Subject: Servo motor for our rental labelling and cartoning machines

Hello,

We build small labelling and cartoning machines and rent them to packers by the season. We need a compact AC servo motor with a built-in resolver, 1,500 a year. The machines are trucked about, run by strangers and wiped down in a hurry. Paper dust gets into anything that draws air or has narrow gaps.

Each motor must give 1.9 N m at 4,000 rpm (800 W) and 7.8 N m peak. Our drive supplies three-phase 230 V and at most 15 A peak. It reads a two-pole resolver (7 V, 10 kHz) and a thermistor. The axes start and stop all day, so keep rotor inertia below 2 kg cm2. Belts pull 200 N across the shaft end, 13 mm in front of the flange face, and couplings push or pull 70 N along it. Bearings should last 10,000 hours.

The motor bolts to a 12 mm aluminium plate: spigot 60 j6, four M5 bolts on a 75 mm circle, put in from the motor side. The shaft end is 11 k6 x 23 with a 4 mm key and an M4 thread. Motors sit side by side at 80 mm pitch, with 240 mm free behind the plate and 85 mm above the shaft axis. Our two M23 cables, power and signal, arrive from the plate's side. Mass should stay under 4.5 kg. We need IP54 at up to 40 C.

Our depot must be able to change the resolver without cutting or soldering a lead. Some axes may want a holding brake later, in the same outline; please leave room for it.

We aim at 260 euros a motor, with tooling paid off within two years' orders. You have your own winding, machining and assembly, and the usual outside foundries, moulders, press shops, forges, and profile, sheet-metal and coating firms.

Regards,
Purchasing, machine rental

## Design

**What the axis asks for**

At 4,000 rpm the shaft turns at 419 rad/s, so 1.9 N m is 796 W. The peak of 7.8 N m must come from 15 A, so the motor needs at least 0.52 N m/A. The 200 N belt pull acts 13 mm in front of the flange face. Dust rules out moving air through or over the motor, so the losses must leave through the skin and the plate.

**Layouts weighed**

| Choice | Taken | Weighed | Why it loses |
|---|---|---|---|
| Motor type | Permanent magnets | Induction | About 9 kg at 0.8 kW, against 4.5 kg allowed |
| Stack length | 80 mm | 60 mm, same turns | 0.53 x 60/80 = 0.40 N m/A; the peak needs 20 A |
| Rotor | 38 mm over the magnets | 44 mm on a 60 mm stack | 1.29 x (44/38)^4 x 60/80 + 0.3 = 2.0 kg cm2: no margin |
| Cooling | Smooth body, heat into the plate | 4 mm fins | Neighbours' fins would stand 2 mm apart and fill with dust |
| Body | Two castings and a profile between | One cast pot, 139 mm deep inside | 1 degree of draft leaves 2.4 mm a side to bore away |

**Torque from 15 A**

The stator has 18 slots and nine coils of 29 turns, three coils a phase, so 87 turns. With about 1.0 mWb a pole, an estimate for warm magnets, that gives 0.53 N m/A. The peak takes 7.8/0.53 = 14.7 A. At full speed the back-voltage is 0.53 x 419/3 = 74 V a phase, or 128 V between phases, which leaves the 230 V drive room for the winding's own drop.

A phase has about 0.94 ohm cold. At 3.7 A and warm the winding loses 3 x 3.7² x 0.94 x 1.3 = 50 W in total. The four sides of the body, 0.059 m2, shed only some 30 W at 50 K above the air, and less between hot neighbours 10 mm away. The flange and the customer's plate must carry the rest. The stack is therefore shrunk into the aluminium with 0.09 mm of interference. Heat eases that fit, so a 2 x 2 x 20 key backs it up. On a 40 C day the body's skin is at 90 C, and would burn the hand that wipes it. A fixed guard on the machine must keep hands off the motors; its openings have to be worked out, small enough to keep fingers off the metal and wide enough not to clog with paper dust, as it also holds back heat.

**A rotor that survives heat and assembly**

Four radially oriented magnet rings sit on a steel core. They are magnetised together with six poles, skewed by one slot pitch against cogging. The core grows about 0.04 mm over 100 K and the rings hardly at all. A rigid glue would stretch the brittle rings by about 0.1%, enough to crack them. So 0.1 mm of elastic silicone lies between, and an aramid band holds the outside.

The band leaves 0.45 mm of air to the teeth. The rotor is already magnetised when the stator goes over it and is pulled sideways. The brass balance rings stand 0.35 mm higher than the band, so they touch first.

**Shaft and bearings**

The bearing centres are 153.5 mm apart, and the belt pulls 24.5 mm in front of the first. The front 6002 carries 200 x (153.5 + 24.5)/153.5 = 232 N, the rear 6001 carries 32 N. The wave spring at the rear gives 55 N, less than the 70 N push from a coupling, so a plate clamps the front outer ring. The rear ring floats: aluminium outgrows the shaft by about 0.1 mm over 60 K.

With 70 N pulling in the spring's direction, the front bearing sees 0.56 x 232 + 1.7 x 125 = 342 N. Its rating life is (5,600/342)³ million turns, about 18,000 h at 4,000 rpm.

In the shaft end, take only the 8.5 mm left under the keyway, less the 4 mm centre hole. The peak torque then makes about 68 MPa. Starts and stops reverse it, so the notch counts too: on the full 11 mm the torque makes 30 MPa, about tripled at the keyway's ends, and the belt 11 MPa of bending, about doubled. Together that is √(22² + 3 x 90²) = 157 MPa, against some 240 MPa that turned C45 bears reversed.

**Bolts, cables and room for a brake**

The M5 bolts come from the motor side, so the front housing has an open pocket at each corner, 42.5 mm long behind the flange. The neck between the pockets holds an empty room 33 mm long and at least 54 mm across, between the clamp plate's screw heads and the end turns. That is the brake's place. Angled M23 receptacles on the rear housing face the shaft end.

A 24 V brake of some 12 W draws 0.5 A, so two leads 1 mm thick will do. They pass the stack in a channel of the stator housing, opposite the key. Only 1.5 mm lies between the stack and the O-rings' seats, and the channel takes 1 mm of it, too little for two leads in its width of 2.4 mm. A groove in the laminations facing it adds 1.3 mm, so one lead can lie over the other. A notch in each casting's register, 4 mm wide and 2.5 mm deep, lets them in and out and stops 0.8 mm short of the O-ring's groove.

**Changing the resolver**

A frameless resolver runs on the motor's own bearings. One with its own bearings would add a coupling and more cost. Three keyed plugs join the power, resolver and thermistor leads inside, and their sockets snap onto a guard over the turning tail. The depot takes off the cover, draws the plugs, and removes the guard, one rotor screw and three clamps. The new resolver must then be turned to its electrical zero.

**Pieces and processes**

At 1,500 a year, two years' orders spread each gravity die over 3,000 castings; pressure dies would load each motor with much more tooling.

| Piece | Material | Process | What it asks of the shape |
|---|---|---|---|
| Front and rear housing | Aluminium A356 | Gravity die cast, machined, painted | Draft, radii of 1 to 2 mm in the cored rooms |
| Stator housing | Aluminium 6063-T6 | Extruded, sawn, bored, painted | One section throughout |
| Cover | Aluminium 5052-H32 | Laser cut, milled, painted | Flat, with four low feet |
| Cover gasket | Nitrile sponge | Die cut | Flat outline |
| Lamination | M400-50A | Stamped | 240,000 a year justify a progressive die |
| Shaft | C45 | Turned, milled, ground | Seats stepping down from the rotor |
| Rotor core | 42CrMo4 | Turned | Plain sleeve |
| Balance ring | Brass C360 | Turned | Land and taper from one side |
| Bearing retainer | S235 | Laser cut, zinc plated | Flat |
| Resolver spacer, washer, clamps | Stainless 303 | Turned | Plain rings |
| Resolver guard | PA6 V0 | Injection moulded | Windows under the hooks, so no slides |

Bearings, magnets, resolver, receptacles, seals, plugs and screws are bought.

**Holding it together and keeping it dry**

Four M4 x 120 screws tie the three housings. At 1.5 N m each pulls 1.9 kN. Friction in a joint is then about 4 x 1,900 x 0.15 x 0.038 = 43 N m, against 7.8 N m. Heating by 80 K doubles the pull to about 3.8 kN, or 430 MPa in the thread, within the 640 MPa yield of class 8.8.

O-rings seal both joints and both receptacles, and a sponge gasket seals the cover. At the shaft only the front bearing's own seals stand in the way.

**Order of assembly**

1. Wind and varnish the stator, shrink its housing on, finish the registers cold.
2. Build, band, balance and magnetise the rotor.
3. Clamp the front bearing in its housing, press in the rotor, fit shim and circlip.
4. Lower the stator over the rotor on guide studs.
5. Pass the plugs through the rear housing and draw it down with the tie screws.
6. Fit and set the resolver, then receptacles, earth, guard, plugs and cover.

**Check against the brief**

- 1.9 N m at 4,000 rpm, 230 V: to be tested. Current and voltage fit; winding temperature depends on the plate and the machine's guard, so the test needs both, with running neighbours at 80 mm pitch and paper dust in the guard's openings.
- 7.8 N m from 15 A: to be tested. The sum gives 14.7 A, and saturation could use up the 0.3 A left. A field calculation must first show whether the stack or the turns have to grow.
- Inertia below 2 kg cm2: met, about 1.6 (1.29 for a steel cylinder of 38 x 80, 0.3 for rings and ends).
- 200 N across, 70 N along: met; both bearings take the belt's pull, the front one's shoulder and clamp the thrust. Its 232 N across and 125 N along stand against a static rating of 2,850 N.
- 10,000 h: to be tested. Rating life is 18,000 h, but grease may end it sooner.
- Plate and shaft interfaces: met, spigot 60 j6, four 5.5 mm holes on 75 mm, shaft end 11 k6 x 23 with 4 mm key and M4 thread.
- 80 mm pitch: met, 70.6 mm over the beads.
- 240 mm behind the plate: met, 211.7 mm over the cover screws.
- 85 mm above the axis: met, 74.4 mm.
- M23 cables from the plate's side: met, both receptacles face it from 150 mm behind.
- Resolver and thermistor inputs: met for the resolver, two poles at 7 V and 10 kHz. The thermistor is three PTC beads in series; the buyer must still confirm that the drive's input takes a PTC.
- Under 4.5 kg: met, 3.9 kg.
- IP54 at 40 C: to be tested. Without a lip seal, the motor shouldn't face an oil-filled gearbox.
- Dust and wiping: missed until the machine's guard is worked out, as a wiping hand would meet the 90 C skin. There is no fan and there are no fins, but the four bolt pockets and the 3 mm gap between the receptacles need a brush. The guard must keep hurried wipers away from them too, so the depot must take it off between rentals and brush them out, with the motor cold.
- Resolver change without cutting or soldering: met, its leads end in their own plug.
- Room for a brake: met, with the empty neck and a way past the stack for two 1 mm leads; the brake is still to be chosen.
- Trucking: to be tested on a shaker. Every screw has a locking patch or a serrated washer.
- 260 euros and tooling: not costed; prices for pieces, work and tools must be added up before release. Gravity dies, the profile, laser-cut flat parts and standard bearings serve it.

The empty neck costs length and mass on every motor without a brake. The stator housing's wall is only 2 mm at the middle of each side over the registers, so it must be handled with care until assembled.

The model that follows has no machine guard yet, and that holds up its release.

design.py (build123d, millimetres) builds the pieces and their assembly, and ends with product, the parts list, where each made piece names the folder of its shop programs. Its other words: bodies: what moves as one, the first standing still; joins: how the copies of a body hold; joints: a tree, each at 0 in the pose drawn; flexible: thin and springy; cables: drawn only; order: each copy with the way it comes from, and how far; show: about six seconds of the product at work; stands: false if it is held, hung or bolted down; mounted: what a wall, door or bench holds; in_place: wound, tied or threaded where it sits; yearly: how many are made in a year; spec: the ratings, loads, sizes and flows of such a product; drives: what moves each axis; tools: tool points with their payload. Part 1 of 2:

FILE: design.py
"""Brushless AC servo motor with resolver: 70 mm frame, six poles, 1.9 N m at 4000 rpm, IP54."""
from math import cos, hypot, radians, sin, sqrt, tan

from build123d import *


# Round pieces are built along z, with +z toward the shaft end and +y toward the receptacles.

# Body
SIDE = 70
BEVEL = 4
CORNER_D = 93.5  # the bevels of flange and stator housing are turned, as a true grip for the later chuckings
LENGTH = 210
BEAD_H, BEAD_W = 0.3, 1.5  # the rim of each casting at its joint
FRONT_L = 64
TUBE_L = 92
COVER_T, COVER_EDGE = 3, 1.2
GASKET_T, GASKET_FITTED = 1.5, 1
REAR_L = LENGTH - FRONT_L - TUBE_L - COVER_T - GASKET_FITTED
AXIS_H = SIDE / 2 + BEAD_H
LEAD_IN, EDGE = 0.5, 0.3
CORNERS = (45, 135, 225, 315)

# Flange: IEC 60072 pattern, four M5 clearance holes on a 75 circle, spigot 60 j6
MOUNT_CIRCLE, MOUNT_D = 75, 5.5
SPIGOT_D, SPIGOT_H = 60, 2.5
RECESS_D, RECESS_FLOOR_D, RECESS_R = 42, 41, 0.8
RECESS_DEPTH = 1  # behind the shaft's shoulder, so that a hub seated there runs clear
RECESS_STEP_D, RECESS_STEP_H = 34.5, 0.15
OPENING_D, OPENING_L = 24, 5

# Front housing
FLANGE_T = 8.5
BACK_STOCK, BACK_CUT_W, BACK_RELIEF = 1.4, 2.5, 0.2  # the flange's back is milled flat for the bolts, and a little into the neck for their washers
NECK_END = 54.5
NECK_FLAT = 32.5  # from the axis to the four slanted faces
NECK_DRAFT, NECK_R = 1.5, 1
BOSS_D, BOSS_FRONT, BOSS_TANGENT, BOSS_R = 14.5, 51, 130, 0.8
SEAM_FROM, SEAM_W, SEAM_H = 11, 0.6, 0.2
NECK_BORE_FRONT, NECK_BORE_REAR, NECK_BORE_END = 54, 57, 52
FRONT_WALL_T = 17
CAST_R = 2

# Registers H7/f7, sealed by O-rings 64 x 1 near their roots, which leaves a land of 3 to centre on
REGISTER_D, REGISTER_PLAY, REGISTER_L, REGISTER_DEPTH = 66, 0.06, 5, 5.2
ROOM_D = 60
SEAL_D, SEAL_CORD = 64, 1
SEAL_GROOVE_D, SEAL_GROOVE_W, SEAL_GROOVE_AT = 64.4, 1.3, 0.4

# Tie screws M4 x 120 on plain washers; their tips lie flush in the corner bosses
# Tightened to 1.5 N m, each pulls 1.9 kN cold and 3.8 kN when 80 K warmer: 80 MPa under the washer, 430 MPa in the thread
TIE_CIRCLE, TIE_D, TIE_L = 76, 4, 120
TIE_HOLE_D, TIE_HEAD_ROOM, TIE_THREAD_L = 4.5, 9.3, 20
TIE_WASHER_D, TIE_WASHER_T = 9, 0.8  # ISO 7089
SAFETY_D, WASHER_BORE, SAFETY_T = 7, 4.3, 0.5
TIE_SEAT = BOSS_FRONT + TIE_L - TIE_WASHER_T - FRONT_L - TUBE_L  # behind the rear housing's joint face
TIE_WAY_D = 5
DOWEL_AT, DOWEL_D, DOWEL_L = (22.5, -30.5), 3, 8  # one at each joint clocks the housings
DOWEL_TIGHT, DOWEL_ROOM_D, DOWEL_ROOM_L = 0.02, 3.3, 5

# Stator: 18 slots, nine coils of 29 turns of 0.71 wire, star connected
STATOR_D, STATOR_BORE, STATOR_SHRINK, STATOR_STOP_D = 63, 39.5, 0.09, 61.5  # the stack lies between this stop and the rear housing's register
LAMINATION_T, LAMINATIONS = 0.5, 160
STACK_L = LAMINATION_T * LAMINATIONS
STACK_INSET = (TUBE_L - STACK_L) / 2
SLOTS, SLOT_FIRST = 18, 90
SLOT_PITCH = 360 / SLOTS
TOOTH_W, SLOT_MOUTH, SLOT_LIP, SLOT_TOP, SLOT_BOTTOM, SLOT_R = 3.6, 2, 20.4, 21, 27, 1
LINER_T, LINER_CUFF, WEDGE_BACK = 0.2, 2, 21.2
WEDGE_LAP = 2.5  # the wedge's legs lie this far inside the liner: the creepage from wire to tooth
COILS, COIL_SPAN = SLOTS // 2, 3 * SLOT_PITCH
HEAD_OUTER, HEAD_INNER, HEAD_W = 26.4, 22.9, 3.2  # end turns: the radii of the two layers, and their width; 1.5 clear of housings and rotor
HEAD_START, HEAD_H, HEAD_KNUCKLE, HEAD_OVERHANG = 5, 13, 4, 2
TAPE_T = 0.3
SEPARATOR_ANGLES = (29, 36, 64, 71.5)  # from a coil's first slot: the paper's outer end, its two creases, its inner end
PTC_D, PTC_L, PTC_ANGLE = 2, 6, 12  # a bead in each of the last three coils: phases U, V and W
STATOR_KEY_W, STATOR_KEY_L, STATOR_KEY_ROOT, STATOR_KEY_ANGLE = 2, 20, 30.2, 240  # behind a tooth; it holds the stack when heat eases the shrink fit
CHANNEL_W, CHANNEL_FLOOR, KEY_EDGE = 2.4, 32.5, 0.2  # the key's channel in the extrusion, inside the O-rings' seats
LEADS_ANGLE, NOTCH_W, NOTCH_DEPTH = STATOR_KEY_ANGLE - 180, 4, 2.5  # opposite the key, the same channel and groove take a later brake's leads, which enter by a notch in each register

# Rotor: four radially oriented magnet rings, magnetised once banded, with six poles skewed by a slot pitch against cogging
MAGNET_RINGS = 4
CORE_D, CORE_BORE, CORE_SHRINK = 32, 20, 0.04
ROTOR_D, MAGNET_BORE, BAND_T, BAND_LAP = 38, 32.2, 0.3, 2  # the core grows with heat and the rings don't: an elastic bond lies between them
MAGNET_PITCH, MAGNET_PLAY = STACK_L / MAGNET_RINGS, 0.2
RING_W, RING_SEAT_L = 7, BAND_LAP + 0.5
RING_D, RING_TAPER_L, RING_TAPER_H = STATOR_BORE - 0.2, 1.5, 0.8  # the balance ring pilots the rotor through the stack, and keeps the band off the teeth
ROTOR_CLIP_GROOVE, ROTOR_CLIP_T, ROTOR_CLIP_PLAY, ROTOR_CLIP_LAND = 19, 1.2, 0.2, 1.5  # DIN 471 20 x 1.2, behind the rear balance ring

# Bearings: bore, outside, width, over the inner ring
FRONT_BEARING = (15, 32, 9, 20.4)  # 6002-2RS C3, fixed
REAR_BEARING = (12, 28, 8, 17.1)  # 6001-2RS C3, floating
BALL = 0.28  # a ball's radius, as a share of the section's height
SEAT_TIGHT = 0.005  # the middle of k5 under the bearings, which keep 0.01 of their C3 clearance; within k6 at the shaft end
BEARING_RELIEF_D = 28
SHAFT_CLIP_GROOVE, SHAFT_CLIP_T = 14.3, 1  # DIN 471 15 x 1
END_SHIM_D, END_SHIM_BORE, END_SHIM_T = 21, 15.1, 0.5  # DIN 988 15 x 21, picked to leave no play between the inner ring and its circlip
RETAINER_D, RETAINER_T, RETAINER_PLAY, RETAINER_GAP = 49, 4, 0.4, 0.2  # the outer ring stands proud by the gap, so that the screws clamp it
RETAINER_AT, RETAINER_ANGLES, RETAINER_THREAD_L, RETAINER_DRILL_L = 20, (90, 210, 330), 6.5, 8.5
CLIP_PLAY, CLIP_GAP, CLIP_EYES = 0.1, 10, 20
SHIM_T, SPRING_T, SPRING_FITTED, SPRING_SQUEEZE = 0.3, 0.3, 1.7, 0.3
SPRING_D, SPRING_BORE, SPRING_WAVES = 27.5, 22, 3
SHIM_D, SHIM_BORE = 27.8, 20.2  # DIN 988 20 x 28, in the middle of its tolerances

# Rear housing, measured back from its joint face
REAR_DRAFT = 0.5
REAR_TAPER = (REAR_L - BEAD_W) * tan(radians(REAR_DRAFT))
REAR_HUB_D, REAR_HUB_AT, REAR_BEARING_AT = 36, 4, 5
WALL_FRONT, WALL_REAR = 14, 22
WEB_BORE = 22  # 1 clear of the resolver's rotor all round, wherever heat and tolerances put that along the axis
WALL_PAD_D, WALL_PAD_H = 52, 0.5
SPRING_SEAT = REAR_BEARING_AT + REAR_BEARING[2] + SHIM_T + SPRING_FITTED
BOX_HALF, BOX_DRAFT, COLUMN_R, COVER_BOSS_R, FLOOR_R = 30.5, 1.5, 6.5, 6, 1  # the wiring room
RIB_HALF, RIB_AT = 7.5, 27.5  # under the receptacles' inner screws, whose holes stay blind
WINDOW_W, WINDOW_L, WINDOW_AT, WINDOW_ANGLES = 9, 15, 24, (124, 56)  # the power and thermistor leads pass with their plugs on
BUSH_W, BUSH_BORE, BUSH_FLANGE_W, BUSH_FLANGE_T = 8.9, 7.5, 10.5, 1
BUSH_GRIP, BARB_W, BARB_L, BUSH_SLIT_W, BUSH_SLIT_L = 8.8, 9.8, 1.8, 1.5, 8
EARTH_AT, EARTH_D, EARTH_SPOT_D, EARTH_SPOT_DEPTH = (0, -24), 4, 9, 1
COVER_HOLES = [(x * 28.5, y * 18) for x in (-1, 1) for y in (-1, 1)]
COVER_SCREW_D, COVER_SCREW_L, COVER_HOLE_D = 3, 10, 3.4
COVER_THREAD_L, COVER_DRILL_L = 7.5, 9.5
COVER_FOOT_D, GASKET_HOLE_D = 5.6, 6

# Frameless resolver, size 15, whose flange of 36.8 lies in an H7 pilot
RESOLVER_D, RESOLVER_BODY_D, RESOLVER_L, RESOLVER_FLANGE = 36.8, 32, 16, 4
RESOLVER_IRON_L = 11
RESOLVER_ROTOR_D, RESOLVER_GAP, RESOLVER_BORE, SLIP = 20, 0.3, 10, 0.02
RESOLVER_PROUD = 0.15  # the flange stands above the wall, by 0.06 at the worst, so that the clamps always press on it first
RESOLVER_AT = WALL_REAR + RESOLVER_PROUD - RESOLVER_FLANGE
SPACER_D, SPACER_L = 15, RESOLVER_AT - REAR_BEARING_AT - REAR_BEARING[2]
END_WASHER_D, END_WASHER_T, END_WASHER_BORE = 14, 2, 4.5
CLAMP_AT, CLAMP_ANGLES, CLAMP_SCREW_D = 21.5, (90, 210, 330), 3
CLAMP_D, CLAMP_BORE, CLAMP_T = 9, 3.4, 3
CLAMP_WASHER_D, CLAMP_WASHER_BORE, CLAMP_WASHER_T = 5.5, 3.2, 0.45

# Guard over the shaft's tail, which also holds the sockets of the inner leads; heights above the bearing wall
GUARD_BORE, GUARD_T, GUARD_RIM, GUARD_H, GUARD_DRAFT = 32.8, 1.5, 11, 21.5, 1
POST_D, POST_H, POST_HOLES = 7.5, GUARD_RIM + GUARD_T, [(-22.5, 0), (22.5, 0)]
GUARD_SCREW_L, GUARD_WASHER = 20, (7, 3.2, 0.5)  # M3 on ISO 7089
ARM_T, ARM_W, ARM_AT, ARM_PLAY, HOOK_OVER, HOOK_H = 0.9, 4, 2, 0.05, 0.4, 1.2

# Keyed plugs of the inner leads: across the guard, width, and each lead's place across and up
PLUGS = {
    "Power": (8, 11, [(3.5, 0), (0, 0), (-3.5, 0)]),
    "Resolver": (-4.5, 7.5, [(u, v) for u in (2, 0, -2) for v in (-1, 1)]),
    "Thermistor": (-13, 4.5, [(-1, 0), (1, 0)]),
}
PLUG_H, PLUG_L, PLUG_NOSE, PLUG_WALL, PLUG_PLAY, PLUG_KEY = 5, 8, 5, 0.8, 0.05, 0.8
JACK_L, WAIST_AT, WAIST_DEPTH = 11, 8, 0.5
LATCH_W, LATCH_T, CATCH_AT, CATCH_L, CATCH_H = 2.5, 0.7, 2.5, 1.5, 0.4

# Stations behind the flange face
FRONT_BEARING_AT = 7
FRONT_BEARING_END = FRONT_BEARING_AT + FRONT_BEARING[2]
RETAINER_SEAT = FRONT_BEARING_END - RETAINER_GAP
SHAFT_CLIP_END = FRONT_BEARING_AT - END_SHIM_T
STACK_AT = FRONT_L + STACK_INSET
STACK_END = STACK_AT + STACK_L
REAR_AT = FRONT_L + TUBE_L
REAR_SEAT_AT = REAR_AT + REAR_BEARING_AT
REAR_SEAT_END = REAR_SEAT_AT + REAR_BEARING[2]
RESOLVER_END = REAR_AT + RESOLVER_AT + RESOLVER_L
ROTOR_CLIP_AT = STACK_END + RING_W + ROTOR_CLIP_PLAY
ROTOR_CLIP_END = ROTOR_CLIP_AT + ROTOR_CLIP_T + CLIP_PLAY

# Shaft end: IEC 60072, 11 k6 x 23, key DIN 6885 A 4 x 4 x 14 in a P9 keyway, centre hole tapped M4
SHAFT_END_D, SHAFT_END_L = 11, 23
KEY_W, KEY_L, KEY_AT = 4, 14, 13
KEYWAY_W, KEYWAY_DEPTH = 3.98, 2.5
CENTRE_D, CENTRE_THREAD_L, CENTRE_DRILL_L = 4, 10, 13
SHAFT_BODY_D, COLLAR_D, COLLAR_W, REAR_SHOULDER_D = 19, 24, 4, 16
DRAW = 0.5  # the last two seats end this short of what is clamped on them
SHAFT_STEPS = [  # diameter, and the station at which it ends
    (SHAFT_END_D + SEAT_TIGHT, 0),
    (FRONT_BEARING[0] + SEAT_TIGHT, FRONT_BEARING_END),
    (SHAFT_BODY_D, STACK_AT - RING_W - COLLAR_W),
    (COLLAR_D, STACK_AT - RING_W),
    (CORE_BORE + CORE_SHRINK, ROTOR_CLIP_END + ROTOR_CLIP_LAND),
    (REAR_SHOULDER_D, REAR_SEAT_AT),
    (REAR_BEARING[0] + SEAT_TIGHT, REAR_SEAT_END - DRAW),
    (RESOLVER_BORE - SLIP, RESOLVER_END - DRAW),
]

# Angled receptacles for the drive's plugs, M23 x 1, flange 25.7 with holes at 19.8; built with +x toward the mouth and z up
PAD_H, PAD_FROM = 34.4, 20  # their milled pad: above the axis, and behind the joint face
SOCKET_AT, SOCKET_OFFSET, SOCKET_HOLE_D = 34.5, 14.5, 13
SOCKET_SIDE, SOCKET_T, SOCKET_PITCH, SOCKET_SCREW_D = 25.7, 2.2, 19.8, 2.5
SOCKET_SCREWS = [(x * SOCKET_PITCH / 2, y * SOCKET_PITCH / 2) for x in (-1, 1) for y in (-1, 1)]
SOCKET_HOLE_L = 15  # it opens into the wiring room, inside the O-ring
PAD_THREAD_L, PAD_DRILL_L = 4.5, 5.2  # the inner screw holes end in the rib
PAD_THROUGH_L = 7  # the outer ones open into the tie screws' counterbores, which lie outside the seals
SOCKET_SEAL_D, SOCKET_SEAL_CORD, SOCKET_SEAL_W, SOCKET_SEAL_DEPTH = 17, 1.5, 2, 1.2
RISER_D, RISER_SEAM = 25, 11
BARREL_D, BARREL_H, BARREL_BACK, BARREL_FRONT, BARREL_FLUTES = 26, 27, -13.5, 21.5, 24
THREAD_D, THREAD_FROM, THREAD_TO, NOSE_D, NOSE_END = 23, 25, 33, 21.4, 40
SCOOP_R, SCOOP_OUT, DRIVER_D = 3.3, 1.5, 3.4
LID_SEAM, LID_LIP_W, LID_LIP_H, LID_END = 0.4, 2.2, 0.5, 20
INSERT_D, INSERT_AT, INSERT_L, INSERT_MOUTH = 19.4, 20, 10, 17
INSERT_TAIL, WELL_D, WELL_DEPTH = 5, 3.4, 2  # each crimp lies 3 deep in a chamber of its own, and each phase's pin in a well: over 5 of creepage
CONTACT_TAIL, CONTACT_PIN, EARTH_AHEAD = 2, 8, 1.5  # the earth's pin makes first and breaks last
CONTACT_SHOULDER, LANCE_AT, LANCE_L, LANCE_H = 7, 2, 3, 0.3  # from the insert's shoulder
POWER_CONTACT, SIGNAL_CONTACT = (2, 3), (1, 1.8)  # pin and crimp barrel
POWER_WAYS = [(5.2 * cos(radians(a)), 5.2 * sin(radians(a))) for a in (243, 297, 352, 188)]  # the three phases, then earth
POWER_SEATS = [(*way, ahead) for way, ahead in zip(POWER_WAYS, (0, 0, 0, EARTH_AHEAD))]
SPARE_WAYS = [(6 * cos(radians(a)), 6 * sin(radians(a))) for a in (50, 77, 103, 130)]
SIGNAL_WAYS = [(r * cos(radians(a)), r * sin(radians(a))) for r, step in ((6, 40), (2.5, 120)) for a in range(-90, 270, step)]
LUG_T, LUG_REACH, LUG_H, TOOTHED_T = 0.8, 6.5, 9, 0.5

# Labels
LABEL_L, LABEL_H, LABEL_T, LABEL_R, LABEL_AT, LABEL_DROP = 28, 26, 0.1, 2.5, 28.3, 4
RATING_L, RATING_H = 60, 35

UP = (Align.CENTER, Align.CENTER, Align.MIN)
DOWN = (Align.CENTER, Align.CENTER, Align.MAX)


def polar(r, angle):
    return r * cos(radians(angle)), r * sin(radians(angle))


TIE_HOLES = [polar(TIE_CIRCLE / 2, a) for a in CORNERS]
MOUNT_HOLES = [polar(MOUNT_CIRCLE / 2, a) for a in CORNERS]
WINDOWS = [Rot(0, 0, a) * Pos(WINDOW_AT, 0) for a in WINDOW_ANGLES]
RETAINER_HOLES = [polar(RETAINER_AT, a) for a in RETAINER_ANGLES]
CLAMP_HOLES = [polar(CLAMP_AT, a) for a in CLAMP_ANGLES]
EARTH_SPOTS = [EARTH_AT, (EARTH_AT[0] - LUG_REACH, EARTH_AT[1])]  # under the lug's ring, and under its barrel
SOCKETS = [(-SOCKET_OFFSET, -SOCKET_AT), (SOCKET_OFFSET, -SOCKET_AT)]  # x and z on the pad: power, signal
INNER_HOLES = [(x + u, z + v) for x, z in SOCKETS for u, v in SOCKET_SCREWS if x * u < 0]
OUTER_HOLES = [(x + u, z + v) for x, z in SOCKETS for u, v in SOCKET_SCREWS if x * u > 0]


def half_section(points, rounds=(), radius=0):
    """A closed outline of (r, z) to revolve about z; the corners listed in rounds get the radius."""
    with BuildSketch(Plane.XZ) as section:
        Polygon(*points, align=None)
        if rounds:
            fillet([v for v in section.vertices() if any(hypot(v.X - points[k][0], v.Y - points[k][1]) < 1e-6 for k in rounds)], radius)
    return section.sketch


def square(z, grow=0.0):
    """The body's bevelled square at z, larger by grow on each side."""
    with BuildSketch(Plane.XY.offset(z)) as outline:
        Rectangle(SIDE + 2 * grow, SIDE + 2 * grow)
        chamfer(outline.vertices(), BEVEL + grow * (2 - sqrt(2)))
    return outline.sketch


def turned_square(z, corner=CORNER_D):
    """The body's square at z, its corners turned."""
    with BuildSketch(Plane.XY.offset(z)) as outline:
        Rectangle(SIDE, SIDE)
        Circle(corner / 2, mode=Mode.INTERSECT)
    return outline.sketch


def register_outline(face, way):
    """(r, z) along a register, from the joint face at z = face out to its end; way is the direction it points in."""
    r, root, groove_end = (REGISTER_D - REGISTER_PLAY) / 2, SEAL_GROOVE_D / 2, SEAL_GROOVE_AT + SEAL_GROOVE_W
    steps = [(r, 0), (r, SEAL_GROOVE_AT), (root, SEAL_GROOVE_AT), (root, groove_end), (r, groove_end), (r, REGISTER_L - EDGE), (r - EDGE, REGISTER_L)]
    return [(x, face + way * h) for x, h in steps]


def front_body(corner=CORNER_D):
    """The front housing's outside: the square, with a pocket at each corner for the mounting bolts, and stock on the flange's back."""
    lean, back = tan(radians(NECK_DRAFT)) * NECK_FLAT, FLANGE_T + BACK_STOCK
    # The tie screw's boss stays standing in the pocket, and meets the neck on two short tangents
    with BuildPart() as boss:
        with BuildSketch():
            x, y = polar(BOSS_D / 2, BOSS_TANGENT)
            with BuildLine():
                ThreePointArc((x, y), (BOSS_D / 2, 0), (x, -y))
                Polyline((x, -y), (BOSS_D / 2 / cos(radians(BOSS_TANGENT)), 0), (x, y))
            make_face()
        extrude(amount=BOSS_FRONT - FRONT_L)
        fillet(boss.edges().group_by(Axis.Z)[-1], BOSS_R)
    with BuildPart() as pocket:
        with BuildSketch(Plane.XZ) as side:
            Polygon((NECK_FLAT, -back), (NECK_FLAT, -NECK_END), (2 * NECK_FLAT, -NECK_END - lean), (2 * NECK_FLAT, -back + lean), align=None)
            fillet(side.vertices().group_by(Axis.X)[0], NECK_R)
        extrude(amount=SIDE / 2, both=True)
        with Locations(Pos(TIE_CIRCLE / 2, 0, -BOSS_FRONT) * Rot(0, NECK_DRAFT, 0)):
            add(boss.part, mode=Mode.SUBTRACT)
    with BuildPart() as body:
        extrude(turned_square(0, corner), -FRONT_WALL_T)
        extrude(square(-FRONT_L), FRONT_L - FRONT_WALL_T)
        extrude(square(-FRONT_L, BEAD_H), BEAD_W)
        # The fine seam along the top flat, which turns aside before the flange
        ridge = [(-SEAM_W / 2, SIDE / 2), (SEAM_W / 2, SIDE / 2), (0, SIDE / 2 + SEAM_H)]
        with BuildSketch(Plane.XY.offset(-SEAM_FROM)):
            Polygon(*ridge, align=None)
        extrude(amount=SEAM_FROM - FRONT_L + BEAD_W)
        with BuildSketch(Plane((0, 0, -SEAM_FROM), x_dir=(0, 0, -1), z_dir=(1, 0, 0))):
            Polygon(*ridge, align=None)
        extrude(amount=NECK_FLAT * sqrt(2) - SIDE / 2 - LEAD_IN)
        with PolarLocations(0, len(CORNERS), CORNERS[0]):
            add(pocket.part, mode=Mode.SUBTRACT)
    return body.part


def front_room():
    """(r, z) of the cored room in the front housing, from the bearing wall to the register."""
    return [(NECK_BORE_FRONT / 2, -FRONT_WALL_T), (NECK_BORE_REAR / 2, -NECK_BORE_END), (ROOM_D / 2 - 0.3, -STACK_AT + HEAD_H + 1), (ROOM_D / 2, -FRONT_L - REGISTER_L)]


def front_recess():
    """(r, z) from the spigot's face down the recess, over the fine step in its floor, to the opening."""
    step, low = RECESS_STEP_D / 2, -RECESS_DEPTH - RECESS_STEP_H
    return [(RECESS_D / 2, SPIGOT_H), (RECESS_FLOOR_D / 2, -RECESS_DEPTH), (step, -RECESS_DEPTH), (step - RECESS_STEP_H, low), (OPENING_D / 2, low)]


def front_seat():
    """(r, z) from the room: the retainer's recess, the bearing's seat, the relief before the inner ring"""
    recess, seat, relief = (RETAINER_D + RETAINER_PLAY) / 2, FRONT_BEARING[1] / 2, BEARING_RELIEF_D / 2
    return [(recess + EDGE, -FRONT_WALL_T), (recess, EDGE - FRONT_WALL_T), (recess, -RETAINER_SEAT), (seat + LEAD_IN, -RETAINER_SEAT), (seat, LEAD_IN - RETAINER_SEAT),
            (seat, -FRONT_BEARING_AT), (relief, -FRONT_BEARING_AT), (relief, -OPENING_L)]


def make_front_housing():
    with BuildPart() as housing:
        add(front_body())
        # Spigot and register
        revolve(half_section([(0, 0), (SPIGOT_D / 2, 0), (SPIGOT_D / 2, SPIGOT_H - EDGE), (SPIGOT_D / 2 - EDGE, SPIGOT_H), (0, SPIGOT_H)]))
        revolve(half_section([(0, -FRONT_L), *register_outline(-FRONT_L, -1), (0, -FRONT_L - REGISTER_L)]))
        # Room for the end turns
        revolve(half_section([(0, -FRONT_WALL_T), *front_room(), (0, -FRONT_L - REGISTER_L)], [1], CAST_R), mode=Mode.SUBTRACT)
        # Recess, opening and bearing seat
        revolve(half_section([(0, SPIGOT_H), *front_recess(), (OPENING_D / 2, -OPENING_L), *front_seat()[::-1], (0, -FRONT_WALL_T)], [2], RECESS_R), mode=Mode.SUBTRACT)
        with Locations(*[(x, y, -RETAINER_SEAT) for x, y in RETAINER_HOLES]):
            Cylinder(CLAMP_SCREW_D / 2, RETAINER_DRILL_L, align=UP, mode=Mode.SUBTRACT)
        # The mounting bolts' seats and holes
        with BuildSketch(Plane.XY.offset(-FLANGE_T)):
            with PolarLocations(NECK_FLAT - BACK_RELIEF, len(CORNERS), CORNERS[0]):
                Rectangle(SIDE / 2, SIDE - 2 * BEVEL, align=(Align.MIN, Align.CENTER))
        extrude(amount=-BACK_CUT_W, mode=Mode.SUBTRACT)
        with Locations(*MOUNT_HOLES):
            Cylinder(MOUNT_D / 2, FLANGE_T, align=DOWN, mode=Mode.SUBTRACT)
        with Locations(*[(x, y, -FRONT_L) for x, y in TIE_HOLES]):
            Cylinder(TIE_D / 2, FRONT_L - BOSS_FRONT + 1, align=UP, mode=Mode.SUBTRACT)
        # The notch for a brake's leads, in the register's end
        with Locations(Rot(0, 0, LEADS_ANGLE) * Pos(REGISTER_D / 2, 0, -FRONT_L - REGISTER_L)):
            Box(2 * NOTCH_W, NOTCH_W, 2 * NOTCH_DEPTH, mode=Mode.SUBTRACT)
        with Locations((*DOWEL_AT, -FRONT_L)):
            Cylinder(DOWEL_ROOM_D / 2, DOWEL_ROOM_L, align=UP, mode=Mode.SUBTRACT)
    return housing.part


def make_bearing_retainer():
    """It clamps the front bearing's outer ring against its shoulder"""
    with BuildPart() as retainer:
        add(make_ring(RETAINER_D, BEARING_RELIEF_D, RETAINER_T))
        with Locations(*RETAINER_HOLES):
            Hole(CLAMP_BORE / 2)
    return retainer.part


def tube_bore():
    """(r, z) through the stator housing, from the front: register, the stack's stop, its seat, register"""
    register, seat, stop = REGISTER_D / 2, STATOR_D / 2, STATOR_STOP_D / 2
    return [(register + EDGE, 0), (register, -LEAD_IN), (register, -REGISTER_DEPTH), (stop, -REGISTER_DEPTH), (stop, -STACK_INSET), (seat, -STACK_INSET),
            (seat, -TUBE_L + REGISTER_DEPTH + LEAD_IN), (seat + LEAD_IN, -TUBE_L + REGISTER_DEPTH), (register, -TUBE_L + REGISTER_DEPTH), (register, -TUBE_L + LEAD_IN), (register + EDGE, -TUBE_L)]


def key_channel():
    """The stator key's channel and, opposite, the one for a brake's leads; both open toward the axis"""
    with BuildSketch() as channel:
        with PolarLocations(CHANNEL_FLOOR, 2, STATOR_KEY_ANGLE):
            RectangleRounded(2 * CHANNEL_W, CHANNEL_W, KEY_EDGE, align=(Align.MAX, Align.CENTER))
    return channel.sketch


def make_stator_housing():
    with BuildPart() as housing:
        extrude(turned_square(0), -TUBE_L)
        revolve(half_section([(0, 0), *tube_bore(), (0, -TUBE_L)]), mode=Mode.SUBTRACT)
        extrude(key_channel(), -TUBE_L, mode=Mode.SUBTRACT)
        with Locations(*TIE_HOLES):
            Hole(TIE_WAY_D / 2)
        with Locations((*DOWEL_AT, 0), (*DOWEL_AT, -TUBE_L)):
            Cylinder((DOWEL_D - DOWEL_TIGHT) / 2, 2 * DOWEL_ROOM_L, mode=Mode.SUBTRACT)
    return housing.part


def wiring_room(z, inset=0.0):
    """The outline of the room under the cover, between the rib and the columns of the tie and cover screws"""
    half, rib, flat = BOX_HALF - inset, RIB_AT - inset, RIB_HALF + inset * (sqrt(2) - 1)
    with BuildSketch(Plane.XY.offset(z)) as room:
        Rectangle(2 * half, 2 * half)
        Polygon((-flat, rib), (flat, rib), (flat + BEVEL, rib + BEVEL), (-flat - BEVEL, rib + BEVEL), align=None, mode=Mode.SUBTRACT)
        with Locations(*TIE_HOLES):
            Circle(COLUMN_R + inset, mode=Mode.SUBTRACT)
        with Locations(*COVER_HOLES):
            Circle(COVER_BOSS_R + inset, mode=Mode.SUBTRACT)
        fillet(room.vertices(), CAST_R - inset)
    return room.sketch


def rear_body(stock=0.0):
    """The rear housing's cast outside, with its wiring room; stock lengthens it at the cover's end."""
    floor = WALL_REAR - WALL_PAD_H
    slope, end = tan(radians(BOX_DRAFT)), -REAR_L - stock
    with BuildPart() as room:
        loft([wiring_room(end, -stock * slope), wiring_room(-floor, (REAR_L - floor) * slope)], ruled=True)
        fillet(room.edges().group_by(Axis.Z)[-1], FLOOR_R)
    with BuildPart() as body:
        loft([square(-BEAD_W), square(end, (end + BEAD_W) * tan(radians(REAR_DRAFT)))], ruled=True)
        extrude(square(0, BEAD_H), -BEAD_W)
        add(room.part, mode=Mode.SUBTRACT)
        with Locations((0, 0, -floor)):
            Cylinder(WALL_PAD_D / 2, WALL_PAD_H + stock, align=DOWN)
    return body.part


def rear_room():
    """(r, z) of the cored room in front of the bearing wall, from the hub round to the register."""
    return [(REAR_HUB_D / 2 - 0.4, -REAR_HUB_AT), (REAR_HUB_D / 2, -WALL_FRONT), (ROOM_D / 2 - 0.5, -WALL_FRONT), (ROOM_D / 2, REGISTER_L)]


def make_rear_housing():
    seat, pilot = REAR_BEARING[1] / 2, RESOLVER_D / 2
    with BuildPart() as housing:
        add(rear_body())
        revolve(half_section([(0, 0), *register_outline(0, 1), (0, REGISTER_L)]))
        revolve(half_section([(0, -REAR_HUB_AT), *rear_room(), (0, REGISTER_L)], [2, 3], CAST_R), mode=Mode.SUBTRACT)
        # The bearing's seat, the web that the spring bears on, the resolver's pilot
        revolve(half_section([
            (0, -REAR_HUB_AT), (seat + LEAD_IN, -REAR_HUB_AT), (seat, -REAR_HUB_AT - LEAD_IN), (seat, -SPRING_SEAT), (WEB_BORE / 2, -SPRING_SEAT),
            (WEB_BORE / 2, -RESOLVER_AT), (pilot, -RESOLVER_AT), (pilot, -WALL_REAR + EDGE), (pilot + EDGE, -WALL_REAR), (0, -WALL_REAR)]), mode=Mode.SUBTRACT)
        # Through the bearing wall: lead windows, and the screws of clamps, guard and earth
        with BuildSketch(Plane.XY.offset(-WALL_REAR)):
            with Locations(*WINDOWS):
                SlotOverall(WINDOW_L, WINDOW_W, rotation=90)
            with Locations(*CLAMP_HOLES, *POST_HOLES):
                Circle(CLAMP_SCREW_D / 2)
            with Locations(EARTH_AT):
                Circle(EARTH_D / 2)
        extrude(amount=WALL_REAR - WALL_FRONT + CAST_R, mode=Mode.SUBTRACT)
        with Locations(*[(x, y, -WALL_REAR) for x, y in EARTH_SPOTS]):
            Cylinder(EARTH_SPOT_D / 2, EARTH_SPOT_DEPTH, align=UP, mode=Mode.SUBTRACT)
        # The notch for a brake's leads, in the register's end
        with Locations(Rot(0, 0, LEADS_ANGLE) * Pos(REGISTER_D / 2, 0, REGISTER_L)):
            Box(2 * NOTCH_W, NOTCH_W, 2 * NOTCH_DEPTH, mode=Mode.SUBTRACT)
        # Dowel, tie screws and cover screws
        with Locations(DOWEL_AT):
            Cylinder(DOWEL_ROOM_D / 2, DOWEL_ROOM_L, align=DOWN, mode=Mode.SUBTRACT)
        with Locations(Plane((0, 0, -REAR_L), x_dir=(1, 0, 0), z_dir=(0, 0, -1))):
            with Locations(*TIE_HOLES):
                CounterBoreHole(TIE_HOLE_D / 2, TIE_HEAD_ROOM / 2, REAR_L - TIE_SEAT)
            with Locations(*COVER_HOLES):
                Hole(COVER_SCREW_D / 2, COVER_DRILL_L)
        # The receptacles' pad, with their lead holes and screw holes
        with Locations((0, PAD_H, -PAD_FROM)):
            Box(SIDE, BEVEL, REAR_L, align=(Align.CENTER, Align.MIN, Align.MAX), mode=Mode.SUBTRACT)
        for places, d, depth in ((SOCKETS, SOCKET_HOLE_D, SOCKET_HOLE_L), (INNER_HOLES, SOCKET_SCREW_D, PAD_DRILL_L), (OUTER_HOLES, SOCKET_SCREW_D, PAD_THROUGH_L)):
            with BuildSketch(Plane.XZ.offset(-PAD_H)):
                with Locations(*places):
                    Circle(d / 2)
            extrude(amount=depth, mode=Mode.SUBTRACT)
    return housing.part


def make_cover():
    with BuildPart() as cover:
        extrude(square(0), COVER_T)
        chamfer(cover.edges().group_by(Axis.Z)[-1], COVER_EDGE)
        # Four feet bear on the housing, and set the gasket's squeeze
        with Locations(*COVER_HOLES):
            Cylinder(COVER_FOOT_D / 2, GASKET_FITTED, align=DOWN)
            Hole(COVER_HOLE_D / 2)
    return cover.part


def make_cover_gasket():
    """Drawn at its free thickness; the cover squeezes it by a third."""
    with BuildPart() as gasket:
        extrude(square(0, -REAR_TAPER), GASKET_T)
        extrude(wiring_room(0), GASKET_T, mode=Mode.SUBTRACT)
        with Locations(*COVER_HOLES):
            Hole(GASKET_HOLE_D / 2)
    return gasket.part


def slot_half_width(x, inset=0.0):
    """Half a slot's width at x from the axis, between teeth with parallel sides."""
    return x * tan(radians(SLOT_PITCH / 2)) - (TOOTH_W / 2 + inset) / cos(radians(SLOT_PITCH / 2))


def slot_section(top, inset=0.0, z=0.0):
    """The slot on +x from x = top down to its bottom, smaller by inset along its walls."""
    bottom = SLOT_BOTTOM - inset
    with BuildSketch(Plane.XY.offset(z)) as slot:
        Polygon((top, -slot_half_width(top, inset)), (bottom, -slot_half_width(bottom, inset)), (bottom, slot_half_width(bottom, inset)), (top, slot_half_width(top, inset)), align=None)
        fillet(slot.vertices().group_by(Axis.X)[-1], SLOT_R - inset)
    return slot.sketch


def slot_mouth():
    """One side of a slot's mouth, from inside the bore past the tooth's tip."""
    return [(STATOR_BORE / 2 - 1, SLOT_MOUTH / 2), (SLOT_LIP, SLOT_MOUTH / 2), (SLOT_TOP, slot_half_width(SLOT_TOP))]


def make_lamination():
    side = slot_mouth()
    with BuildSketch() as slot:
        add(slot_section(SLOT_TOP))
        Polygon(*[(x, -y) for x, y in side], *side[::-1], align=None)
    with BuildPart() as lamination:
        with BuildSketch():
            Circle((STATOR_D + STATOR_SHRINK) / 2)
            Circle(STATOR_BORE / 2, mode=Mode.SUBTRACT)
            with PolarLocations(0, SLOTS):
                add(slot.sketch, mode=Mode.SUBTRACT)
            with PolarLocations(STATOR_KEY_ROOT, 2, STATOR_KEY_ANGLE - SLOT_FIRST):
                RectangleRounded(2 * STATOR_KEY_W, STATOR_KEY_W, KEY_EDGE, align=(Align.MIN, Align.CENTER), mode=Mode.SUBTRACT)
        extrude(amount=LAMINATION_T)
    return lamination.part


def make_stator_key():
    with BuildPart() as key:
        Box(STATOR_KEY_W, STATOR_KEY_W, STATOR_KEY_L, align=(Align.MIN, Align.CENTER, Align.CENTER))
        chamfer(key.edges().filter_by(Axis.Z), KEY_EDGE)
    return key.part


def make_slot_liner():
    with BuildPart() as liner:
        extrude(slot_section(SLOT_TOP), STACK_L / 2 + LINER_CUFF, both=True)
        extrude(slot_section(SLOT_LIP, LINER_T), STACK_L / 2 + LINER_CUFF, both=True, mode=Mode.SUBTRACT)
    return liner.part


def wedge_section():
    """A U: its back shuts the slot's mouth, and its legs lap the liner."""
    tip = SLOT_TOP + WEDGE_LAP
    side = [(SLOT_LIP, SLOT_MOUTH / 2 - LINER_T), *[(x, slot_half_width(x, layers * LINER_T)) for x, layers in ((SLOT_TOP, 1), (tip, 1), (tip, 2), (WEDGE_BACK, 2))]]
    with BuildSketch() as section:
        Polygon(*[(x, -y) for x, y in side], *side[::-1], align=None)
    return section.sketch


def make_slot_wedge():
    with BuildPart() as wedge:
        extrude(wedge_section(), STACK_L / 2 + LINER_CUFF, both=True)
    return wedge.part


def make_coil():
    """One coil as a bundle: out along the slot at 0 degrees, back three slots on. Its end turns cross from the outer layer to the inner; single wires are left out, and each coil shows the gap that they leave round a thermistor's bead"""
    cuff, head = STACK_L / 2 + LINER_CUFF, STACK_L / 2 + HEAD_START
    knuckle = (COIL_SPAN / 2 - HEAD_KNUCKLE, COIL_SPAN / 2 + HEAD_KNUCKLE)
    with BuildPart() as coil:
        with BuildSketch(Plane.XY.offset(head)):
            for r, first, last in ((HEAD_OUTER, -HEAD_OVERHANG, knuckle[0]), (HEAD_INNER, knuckle[1], COIL_SPAN + HEAD_OVERHANG)):
                SlotArc(Edge.make_circle(r, start_angle=first, end_angle=last), HEAD_W)
            a, b = Vector(polar(HEAD_OUTER, knuckle[0])), Vector(polar(HEAD_INNER, knuckle[1]))
            SlotCenterPoint((a + b) / 2, b, HEAD_W)
        extrude(amount=HEAD_H - HEAD_START)
        fillet(coil.edges().group_by(Axis.Z)[-1], HEAD_W / 4)
        for r, angle in ((HEAD_OUTER, 0), (HEAD_INNER, COIL_SPAN)):
            with BuildSketch(Plane.XY.offset(head), mode=Mode.PRIVATE) as neck:
                with Locations((r, 0)):
                    RectangleRounded(HEAD_W - EDGE, HEAD_W + SLOT_R, SLOT_R)
            extrude((slot_section(WEDGE_BACK, LINER_T) - wedge_section()).rotate(Axis.Z, angle), cuff, dir=(0, 0, 1))
            loft([slot_section(WEDGE_BACK, LINER_T, cuff).rotate(Axis.Z, angle), neck.sketch.rotate(Axis.Z, angle)], ruled=True)
        mirror(about=Plane.XY)
        with Locations((*polar(HEAD_OUTER, PTC_ANGLE), -STACK_L / 2 - HEAD_H)):
            Cylinder(PTC_D / 2, PTC_L, align=UP, mode=Mode.SUBTRACT)
    return coil.part


def make_phase_separator():
    """Paper between the end turns of a coil and those of the next, which belongs to another phase."""
    middle, (first, crease, last_crease, last) = (HEAD_OUTER + HEAD_INNER) / 2, SEPARATOR_ANGLES
    with BuildPart() as paper:
        with BuildSketch():
            SlotArc(Edge.make_circle(middle, start_angle=crease, end_angle=last_crease), LINER_T)
            for end, fold in ((polar(HEAD_OUTER + HEAD_W / 2 - LINER_T, first), crease), (polar(HEAD_INNER - HEAD_W / 2 + LINER_T / 2, last), last_crease)):
                SlotCenterPoint((Vector(end) + Vector(polar(middle, fold))) / 2, end, LINER_T)
        extrude(amount=HEAD_H - HEAD_START)
    return paper.part


def make_ring(outside, bore, width, edge=0.0):
    """A plain ring standing on z = 0, its edges broken."""
    with BuildPart() as ring:
        Cylinder(outside / 2, width, align=UP)
        Hole(bore / 2)
        if edge:
            chamfer(ring.edges().filter_by(GeomType.CIRCLE), edge)
    return ring.part


def make_winding_tape():
    bore = 2 * HEAD_OUTER + HEAD_W
    return make_ring(bore + 2 * TAPE_T, bore, HEAD_H - HEAD_START - 1)


def make_thermistor():
    with BuildPart() as bead:
        Cylinder(PTC_D / 2, PTC_L, align=UP)
        fillet(bead.edges().group_by(Axis.Z)[-1], PTC_D / 4)
    return bead.part


def shaft_outline():
    """(r, z) along the shaft from its drive end; every seat begins with a lead-in."""
    points, z, before = [], SHAFT_END_L, 0
    for (d, end), (after, _) in zip(SHAFT_STEPS, [*SHAFT_STEPS[1:], (0, 0)]):
        points += [(d / 2 - EDGE, z), (d / 2, z - EDGE)] if d > before else [(d / 2, z)]
        points += [(d / 2, EDGE - end), (d / 2 - EDGE, -end)] if d > after else [(d / 2, -end)]
        z, before = -end, d
    return points


def make_shaft():
    tail = -SHAFT_STEPS[-1][1]
    with BuildPart() as shaft:
        revolve(half_section([(0, SHAFT_END_L), *shaft_outline(), (0, tail)]))
        # Circlip grooves
        for behind, root, clip in ((SHAFT_CLIP_END + CLIP_PLAY, SHAFT_CLIP_GROOVE, SHAFT_CLIP_T), (ROTOR_CLIP_END, ROTOR_CLIP_GROOVE, ROTOR_CLIP_T)):
            with BuildSketch(Plane.XY.offset(-behind)):
                Circle(COLLAR_D / 2)
                Circle(root / 2, mode=Mode.SUBTRACT)
            extrude(amount=clip + CLIP_PLAY, mode=Mode.SUBTRACT)
        with BuildSketch(Plane.XZ.offset(KEYWAY_DEPTH - SHAFT_END_D / 2)):
            with Locations((0, KEY_AT)):
                SlotOverall(KEY_L, KEYWAY_W, rotation=90)
        extrude(amount=-KEY_W, mode=Mode.SUBTRACT)
        with Locations(Plane.XY.offset(SHAFT_END_L), Plane((0, 0, tail), z_dir=(0, 0, -1))):
            CounterSinkHole(CENTRE_D / 2, CENTRE_D / 2 + EDGE, CENTRE_DRILL_L, 60)
    return shaft.part


def make_key():
    with BuildPart() as key:
        with BuildSketch(Plane.XZ):
            SlotOverall(KEY_L, KEY_W, rotation=90)
        extrude(amount=-KEY_W)
        chamfer(key.edges().group_by(Axis.Y)[-1], KEY_EDGE)
    return key.part


def make_rotor_core():
    return make_ring(CORE_D, CORE_BORE, STACK_L, EDGE)


def balance_ring_outline():
    """(r, z) along its outside, from the magnets: the band's seat, the land that pilots, the taper that finds the stack's bore."""
    seat, land = ROTOR_D / 2, RING_D / 2
    return [(seat - EDGE, 0), (seat, EDGE), (seat, RING_SEAT_L), (land, RING_SEAT_L), (land, RING_W - RING_TAPER_L), (land - RING_TAPER_H, RING_W)]


def make_balance_ring():
    """The holes that balancing drills in it differ from rotor to rotor, and are left out"""
    bore = CORE_BORE / 2
    with BuildPart() as ring:
        revolve(half_section([(bore, EDGE), (bore + EDGE, 0), *balance_ring_outline(), (bore + EDGE, RING_W), (bore, RING_W - EDGE)]))
    return ring.part


def make_magnet():
    return make_ring(ROTOR_D, MAGNET_BORE, MAGNET_PITCH - MAGNET_PLAY, EDGE)


def make_rotor_band():
    return make_ring(ROTOR_D + 2 * BAND_T, ROTOR_D, STACK_L + 2 * BAND_LAP)


def make_inner_ring(bore, outside, width, shoulder):
    with BuildPart() as ring:
        add(make_ring(shoulder, bore, width))
        with Locations((0, 0, width / 2)):
            Torus((bore + outside) / 4, BALL * (outside - bore) / 2 + SLIP, mode=Mode.SUBTRACT)
    return ring.part


def make_outer_ring(bore, outside, width, shoulder):
    """With the balls and both seals, which lie a little under its faces."""
    lip, land = shoulder / 2 + 0.1, outside / 2 - 0.3 * (outside - bore) / 2
    with BuildPart() as ring:
        revolve(half_section([(lip, EDGE), (land, EDGE), (land, 0), (outside / 2, 0), (outside / 2, width), (land, width), (land, width - EDGE), (lip, width - EDGE)]))
        with Locations((0, 0, width / 2)):
            Torus((bore + outside) / 4, BALL * (outside - bore) / 2)
    return ring.part


def circlip(groove, beam, lug, eye, thickness):
    """Seated in its groove; beam and lug are its radial widths. The beam narrows toward the gap."""
    r = groove / 2
    with BuildPart() as clip:
        with BuildSketch():
            with Locations((0, -beam / 4)):
                Circle(r + 0.75 * beam)
            Circle(r, mode=Mode.SUBTRACT)
            with Locations(*[polar(r + lug / 2, 90 + side * CLIP_EYES) for side in (-1, 1)]):
                Circle((lug - CLIP_PLAY) / 2)
                Circle(eye / 2, mode=Mode.SUBTRACT)
            Polygon((0, 0), polar(groove, 90 - CLIP_GAP), polar(groove, 90 + CLIP_GAP), align=None, mode=Mode.SUBTRACT)
        extrude(amount=thickness)
    return clip.part


def make_shaft_circlip():
    return circlip(SHAFT_CLIP_GROOVE, 2.2, 3.6, 1.7, SHAFT_CLIP_T)


def make_rotor_circlip():
    return circlip(ROTOR_CLIP_GROOVE, 2.6, 4, 2, ROTOR_CLIP_T)


def make_end_shim():
    return make_ring(END_SHIM_D, END_SHIM_BORE, END_SHIM_T)


def make_shim():
    return make_ring(SHIM_D, SHIM_BORE, SHIM_T)


def make_wave_spring():
    """Free, it stands 3 high; it is drawn only a little higher than the gap that it is fitted in"""
    swing = (SPRING_FITTED + SPRING_SQUEEZE - SPRING_T) / 2
    rims = [Edge.make_spline([(*polar(d / 2, a), swing * sin(radians(SPRING_WAVES * a))) for a in range(0, 360, 10)], periodic=True) for d in (SPRING_BORE, SPRING_D)]
    with BuildPart() as spring:
        add(Solid.extrude(Face.make_surface_from_curves(*rims), (0, 0, SPRING_T)))
    return spring.part


def make_resolver_stator():
    with BuildPart() as stator:
        Cylinder((RESOLVER_D - SLIP) / 2, RESOLVER_FLANGE, align=DOWN)
        Cylinder(RESOLVER_BODY_D / 2, RESOLVER_IRON_L, align=DOWN)
        Hole(RESOLVER_ROTOR_D / 2 + RESOLVER_GAP)
    return stator.part


def make_resolver_winding():
    """The potted end of the resolver's stator, from which its six leads come."""
    return make_ring(RESOLVER_BODY_D, RESOLVER_ROTOR_D + 2 * RESOLVER_GAP, RESOLVER_L - RESOLVER_IRON_L)


def make_resolver_rotor():
    return make_ring(RESOLVER_ROTOR_D - SLIP, RESOLVER_BORE, RESOLVER_L, EDGE)


def make_resolver_spacer():
    return make_ring(SPACER_D, RESOLVER_BORE, SPACER_L, EDGE)


def make_resolver_washer():
    return make_ring(END_WASHER_D, END_WASHER_BORE, END_WASHER_T)


def make_resolver_clamp():
    """It lies on the resolver's flange; tightened, it leans about a degree onto its outer rim, and puts 60% of the screw's pull on the flange. Drawn level"""
    return make_ring(CLAMP_D, CLAMP_BORE, CLAMP_T)


def guard_hollow():
    """The guard's inside, with the window under each socket through which the mould forms its hooks."""
    floor = GUARD_H - GUARD_T
    with BuildPart() as hollow:
        with BuildSketch(Plane.XY.offset(GUARD_RIM)):
            Circle(GUARD_BORE / 2)
        extrude(amount=floor - GUARD_RIM, taper=GUARD_DRAFT)
        for x, width, _ in PLUGS.values():
            with BuildSketch(Plane.XY.offset(floor)):
                with Locations((x, ARM_AT)):
                    Rectangle(width - 2 * WAIST_DEPTH + 6 * ARM_PLAY, ARM_W + 2 * EDGE)
            extrude(amount=GUARD_T + PLUG_H + ARM_PLAY, taper=GUARD_DRAFT)
    return hollow.part

def make_resolver_guard():
    """A cup over all that turns, on two posts; a pair of hooks on its top takes each socket by the waist"""
    with BuildPart() as guard:
        with BuildSketch(Plane.XY.offset(GUARD_RIM)):
            Circle(GUARD_BORE / 2 + GUARD_T)
        extrude(amount=GUARD_H - GUARD_RIM, taper=GUARD_DRAFT)
        with BuildSketch(Plane.XY.offset(GUARD_RIM)):
            SlotCenterPoint((0, 0), POST_HOLES[1], POST_D)
        extrude(amount=GUARD_T)
        for x, y in POST_HOLES:
            with Locations((x, y, 0)):
                Cone(POST_D / 2 - GUARD_RIM * tan(radians(GUARD_DRAFT)), POST_D / 2, GUARD_RIM, align=UP)
                Cone(CLAMP_BORE / 2 + POST_H * tan(radians(GUARD_DRAFT)), CLAMP_BORE / 2, POST_H, align=UP, mode=Mode.SUBTRACT)
        for x, width, _ in PLUGS.values():
            for side in (-1, 1):
                waist = width / 2 - WAIST_DEPTH
                outer, sections = waist + 3 * ARM_PLAY + ARM_T, []
                for h, inner in ((0, waist - HOOK_OVER), (PLUG_H + EDGE, waist - HOOK_OVER), (PLUG_H + HOOK_H, waist + ARM_PLAY)):
                    lean = h * tan(radians(GUARD_DRAFT))
                    with BuildSketch(Plane.XY.offset(GUARD_H + h), mode=Mode.PRIVATE) as section:
                        with Locations((x + side * (outer + inner) / 2, ARM_AT)):
                            Rectangle(outer - inner - 2 * lean, ARM_W - 2 * lean)
                    sections.append(section.sketch)
                loft(sections, ruled=True)
        add(guard_hollow(), mode=Mode.SUBTRACT)
    return guard.part


def plug_nose(width, play):
    """The section that plug and socket share, on their mating face; one corner is left out as the key."""
    w, h = width - 2 * (PLUG_WALL + play), PLUG_H - 2 * (PLUG_WALL + play)
    with BuildSketch(Plane.XZ) as nose:
        with Locations((0, PLUG_H / 2)):
            Rectangle(w, h)
        chamfer(nose.vertices().group_by(Axis.Y)[0].sort_by(Axis.X)[0], PLUG_KEY)
    return nose.sketch


def make_lead_socket(width):
    """It lies on z = 0, with its mouth at y = 0. Its crimped contacts are left out"""
    with BuildPart() as socket_body:
        Box(width, JACK_L, PLUG_H, align=(Align.CENTER, Align.MIN, Align.MIN))
        extrude(plug_nose(width, 0), PLUG_NOSE, dir=(0, 1, 0), mode=Mode.SUBTRACT)
        with Locations((-width / 2, WAIST_AT), (width / 2, WAIST_AT)):
            Box(2 * WAIST_DEPTH, ARM_W + 2 * ARM_PLAY, PLUG_H, align=UP, mode=Mode.SUBTRACT)
        with BuildSketch(Plane.YZ):
            Polygon((CATCH_AT - CATCH_L, PLUG_H), (CATCH_AT, PLUG_H), (CATCH_AT, PLUG_H + CATCH_H), align=None)
        extrude(amount=LATCH_W / 2, both=True)
    return socket_body.part


def make_lead_plug(width):
    """Its latch hooks behind the socket's catch. Its crimped contacts are left out"""
    under, hook = PLUG_H + CATCH_H + PLUG_PLAY, CATCH_AT + PLUG_PLAY
    with BuildPart() as plug:
        Box(width, PLUG_L, PLUG_H, align=(Align.CENTER, Align.MAX, Align.MIN))
        extrude(plug_nose(width, PLUG_PLAY), PLUG_NOSE - EDGE, dir=(0, 1, 0))
        with BuildSketch(Plane.YZ):
            Polygon((-PLUG_L, PLUG_H), (CATCH_L - PLUG_L, PLUG_H), (CATCH_L - PLUG_L, under), (hook, under), (hook, PLUG_H + PLUG_PLAY), (hook + CATCH_L, under),
                    (hook + CATCH_L, under + LATCH_T), (-PLUG_L, under + LATCH_T), align=None)
        extrude(amount=LATCH_W / 2, both=True)
    return plug.part


def make_receptacle_shell():
    """Base, swivel, elbow and lid as one solid, and the thread for the plug's nut as rings"""
    barrel = Plane((0, 0, BARREL_H), x_dir=(0, 1, 0), z_dir=(1, 0, 0))
    r, crest, nose = BARREL_D / 2, THREAD_D / 2, NOSE_D / 2
    scoop_x, scoop_y = SOCKET_PITCH / 2, SOCKET_PITCH / 2 + SCOOP_OUT
    heel, knee = (BARREL_BACK, BARREL_H - r - 1), (0, BARREL_H - 0.5)
    ridges = [point for x in range(THREAD_FROM + 1, THREAD_TO) for point in ((crest - 0.5, x), (crest, x + 0.35), (crest, x + 0.65))]
    collar = [(nose, THREAD_FROM - 0.5), (crest + EDGE, THREAD_FROM), (crest + EDGE, THREAD_FROM + 0.5)]
    with BuildPart() as fluted:
        revolve(half_section([(0, BARREL_BACK), (r, BARREL_BACK), (r, BARREL_FRONT), (r - 1, BARREL_FRONT + 1.5), (nose, BARREL_FRONT + 2), *collar, *ridges,
                              (crest - 0.5, THREAD_TO), (nose, THREAD_TO), (nose, NOSE_END - EDGE), (nose - EDGE, NOSE_END), (0, NOSE_END)]))
        with Locations((0, 0, BARREL_BACK)):
            with PolarLocations(r + 0.2, BARREL_FLUTES, 180 / BARREL_FLUTES):
                Cylinder(0.45, LID_END - BARREL_BACK - 1, align=UP, mode=Mode.SUBTRACT)
    with BuildPart() as seam:  # where the shell's lid meets its body: up the elbow, along the barrel and over its top
        with BuildSketch(Plane.XZ):
            with BuildLine():
                Polyline(heel, knee, (LID_END, knee[1]), (LID_END, BARREL_H + r + 1))
            trace(line_width=LID_SEAM)
        extrude(amount=BARREL_D, both=True)
        Cylinder(RISER_D / 2 - LID_SEAM, BARREL_H, align=UP, mode=Mode.SUBTRACT)
        with Locations(barrel):
            Cylinder(r - LID_SEAM, 2 * NOSE_END, mode=Mode.SUBTRACT)
    with BuildPart() as lip:  # the lid's raised edge along the elbow
        with BuildSketch(Plane.XZ):
            Polygon(heel, knee, (knee[0] - 1.5 * LID_LIP_W, knee[1] - 0.5), (heel[0], heel[1] + 1.3 * LID_LIP_W), align=None)
        extrude(amount=BARREL_D, both=True)
        Cylinder(RISER_D / 2 + LID_LIP_H + 0.2, BARREL_H, align=UP, mode=Mode.INTERSECT)
    with BuildPart() as facets:  # the lid's two back corners are bevelled down to that edge
        with BuildSketch():
            Polygon((-r / 2, r + 1), (-r / 2, r - 3.5), (BARREL_BACK - 1, 3), (BARREL_BACK - 1, r + 1), align=None)
            mirror(about=Plane.XZ)
        extrude(amount=BARREL_H + r)
        with BuildSketch(Plane.XZ):
            Polygon((heel[0], heel[1] + 1), (knee[0], knee[1] + 1), (knee[0], BARREL_H + r), (heel[0], BARREL_H + r), align=None)
        extrude(amount=BARREL_D, both=True, mode=Mode.INTERSECT)
    with BuildPart() as catch:  # the slanted edge of the lid's catch, in each scoop
        with BuildSketch(Plane.XZ):
            with Locations((scoop_x - 1, BARREL_H + 5.5)):
                Rectangle(2 * SCOOP_R, LID_SEAM, rotation=45)
        extrude(amount=BARREL_D, both=True)
        with Locations((scoop_x, -scoop_y), (scoop_x, scoop_y)):
            Cylinder(SCOOP_R + LID_SEAM, BARREL_H + r, align=UP, mode=Mode.INTERSECT)
    with BuildPart() as shell:
        with BuildSketch():
            RectangleRounded(SOCKET_SIDE, SOCKET_SIDE, 3)
        extrude(amount=SOCKET_T)
        # Swivel collar and riser, with the seam between them
        revolve(half_section([(0, 0), (RISER_D / 2, 0), (RISER_D / 2, RISER_SEAM - 0.2), (RISER_D / 2 - 0.5, RISER_SEAM - 0.2), (RISER_D / 2 - 0.5, RISER_SEAM + 0.2),
                              (RISER_D / 2, RISER_SEAM + 0.2), (RISER_D / 2, BARREL_H), (0, BARREL_H)]))
        with Locations((RISER_D / 2 - 0.5, 0, RISER_SEAM + 0.2)):
            Cylinder(1.5, BARREL_H - RISER_SEAM - r + 1, align=UP)
        with Locations(barrel):
            add(fluted.part)
        add(facets.part, mode=Mode.SUBTRACT)
        add(lip.part)
        add([seam.part, catch.part], mode=Mode.SUBTRACT)
        # Room for the screws' heads and their driver
        with Locations(*[(x, y, SOCKET_T) for x, y in SOCKET_SCREWS]):
            Cylinder(SCOOP_R - 0.6, RISER_SEAM - SOCKET_T, align=UP, mode=Mode.SUBTRACT)
            Cylinder(DRIVER_D / 2, BARREL_H, align=UP, mode=Mode.SUBTRACT)
            Hole(SOCKET_SCREW_D / 2 + 0.1, SOCKET_T)
        with BuildSketch(Plane.XY.offset(SOCKET_T)):
            with Locations((scoop_x, scoop_y + SCOOP_R / 2)):
                SlotCenterToCenter(SCOOP_R, 2 * SCOOP_R, rotation=90)
            mirror(about=Plane.XZ)
        extrude(amount=BARREL_H + r, mode=Mode.SUBTRACT)
        # The way of the leads, the insert's seat and the O-ring's groove
        Cylinder(SOCKET_HOLE_D / 2, BARREL_H, align=UP, mode=Mode.SUBTRACT)
        with Locations(barrel):
            for d, start in ((SOCKET_HOLE_D + 1.5, -SOCKET_HOLE_D / 2 - 1), (INSERT_MOUTH, INSERT_AT - INSERT_TAIL), (INSERT_D, INSERT_AT)):
                with Locations((0, 0, start)):
                    Cylinder(d / 2, 2 * NOSE_END, align=UP, mode=Mode.SUBTRACT)
        with BuildSketch():
            Circle(SOCKET_SEAL_D / 2 + SOCKET_SEAL_W)
            Circle(SOCKET_SEAL_D / 2, mode=Mode.SUBTRACT)
        extrude(amount=SOCKET_SEAL_DEPTH, mode=Mode.SUBTRACT)
    return shell.part
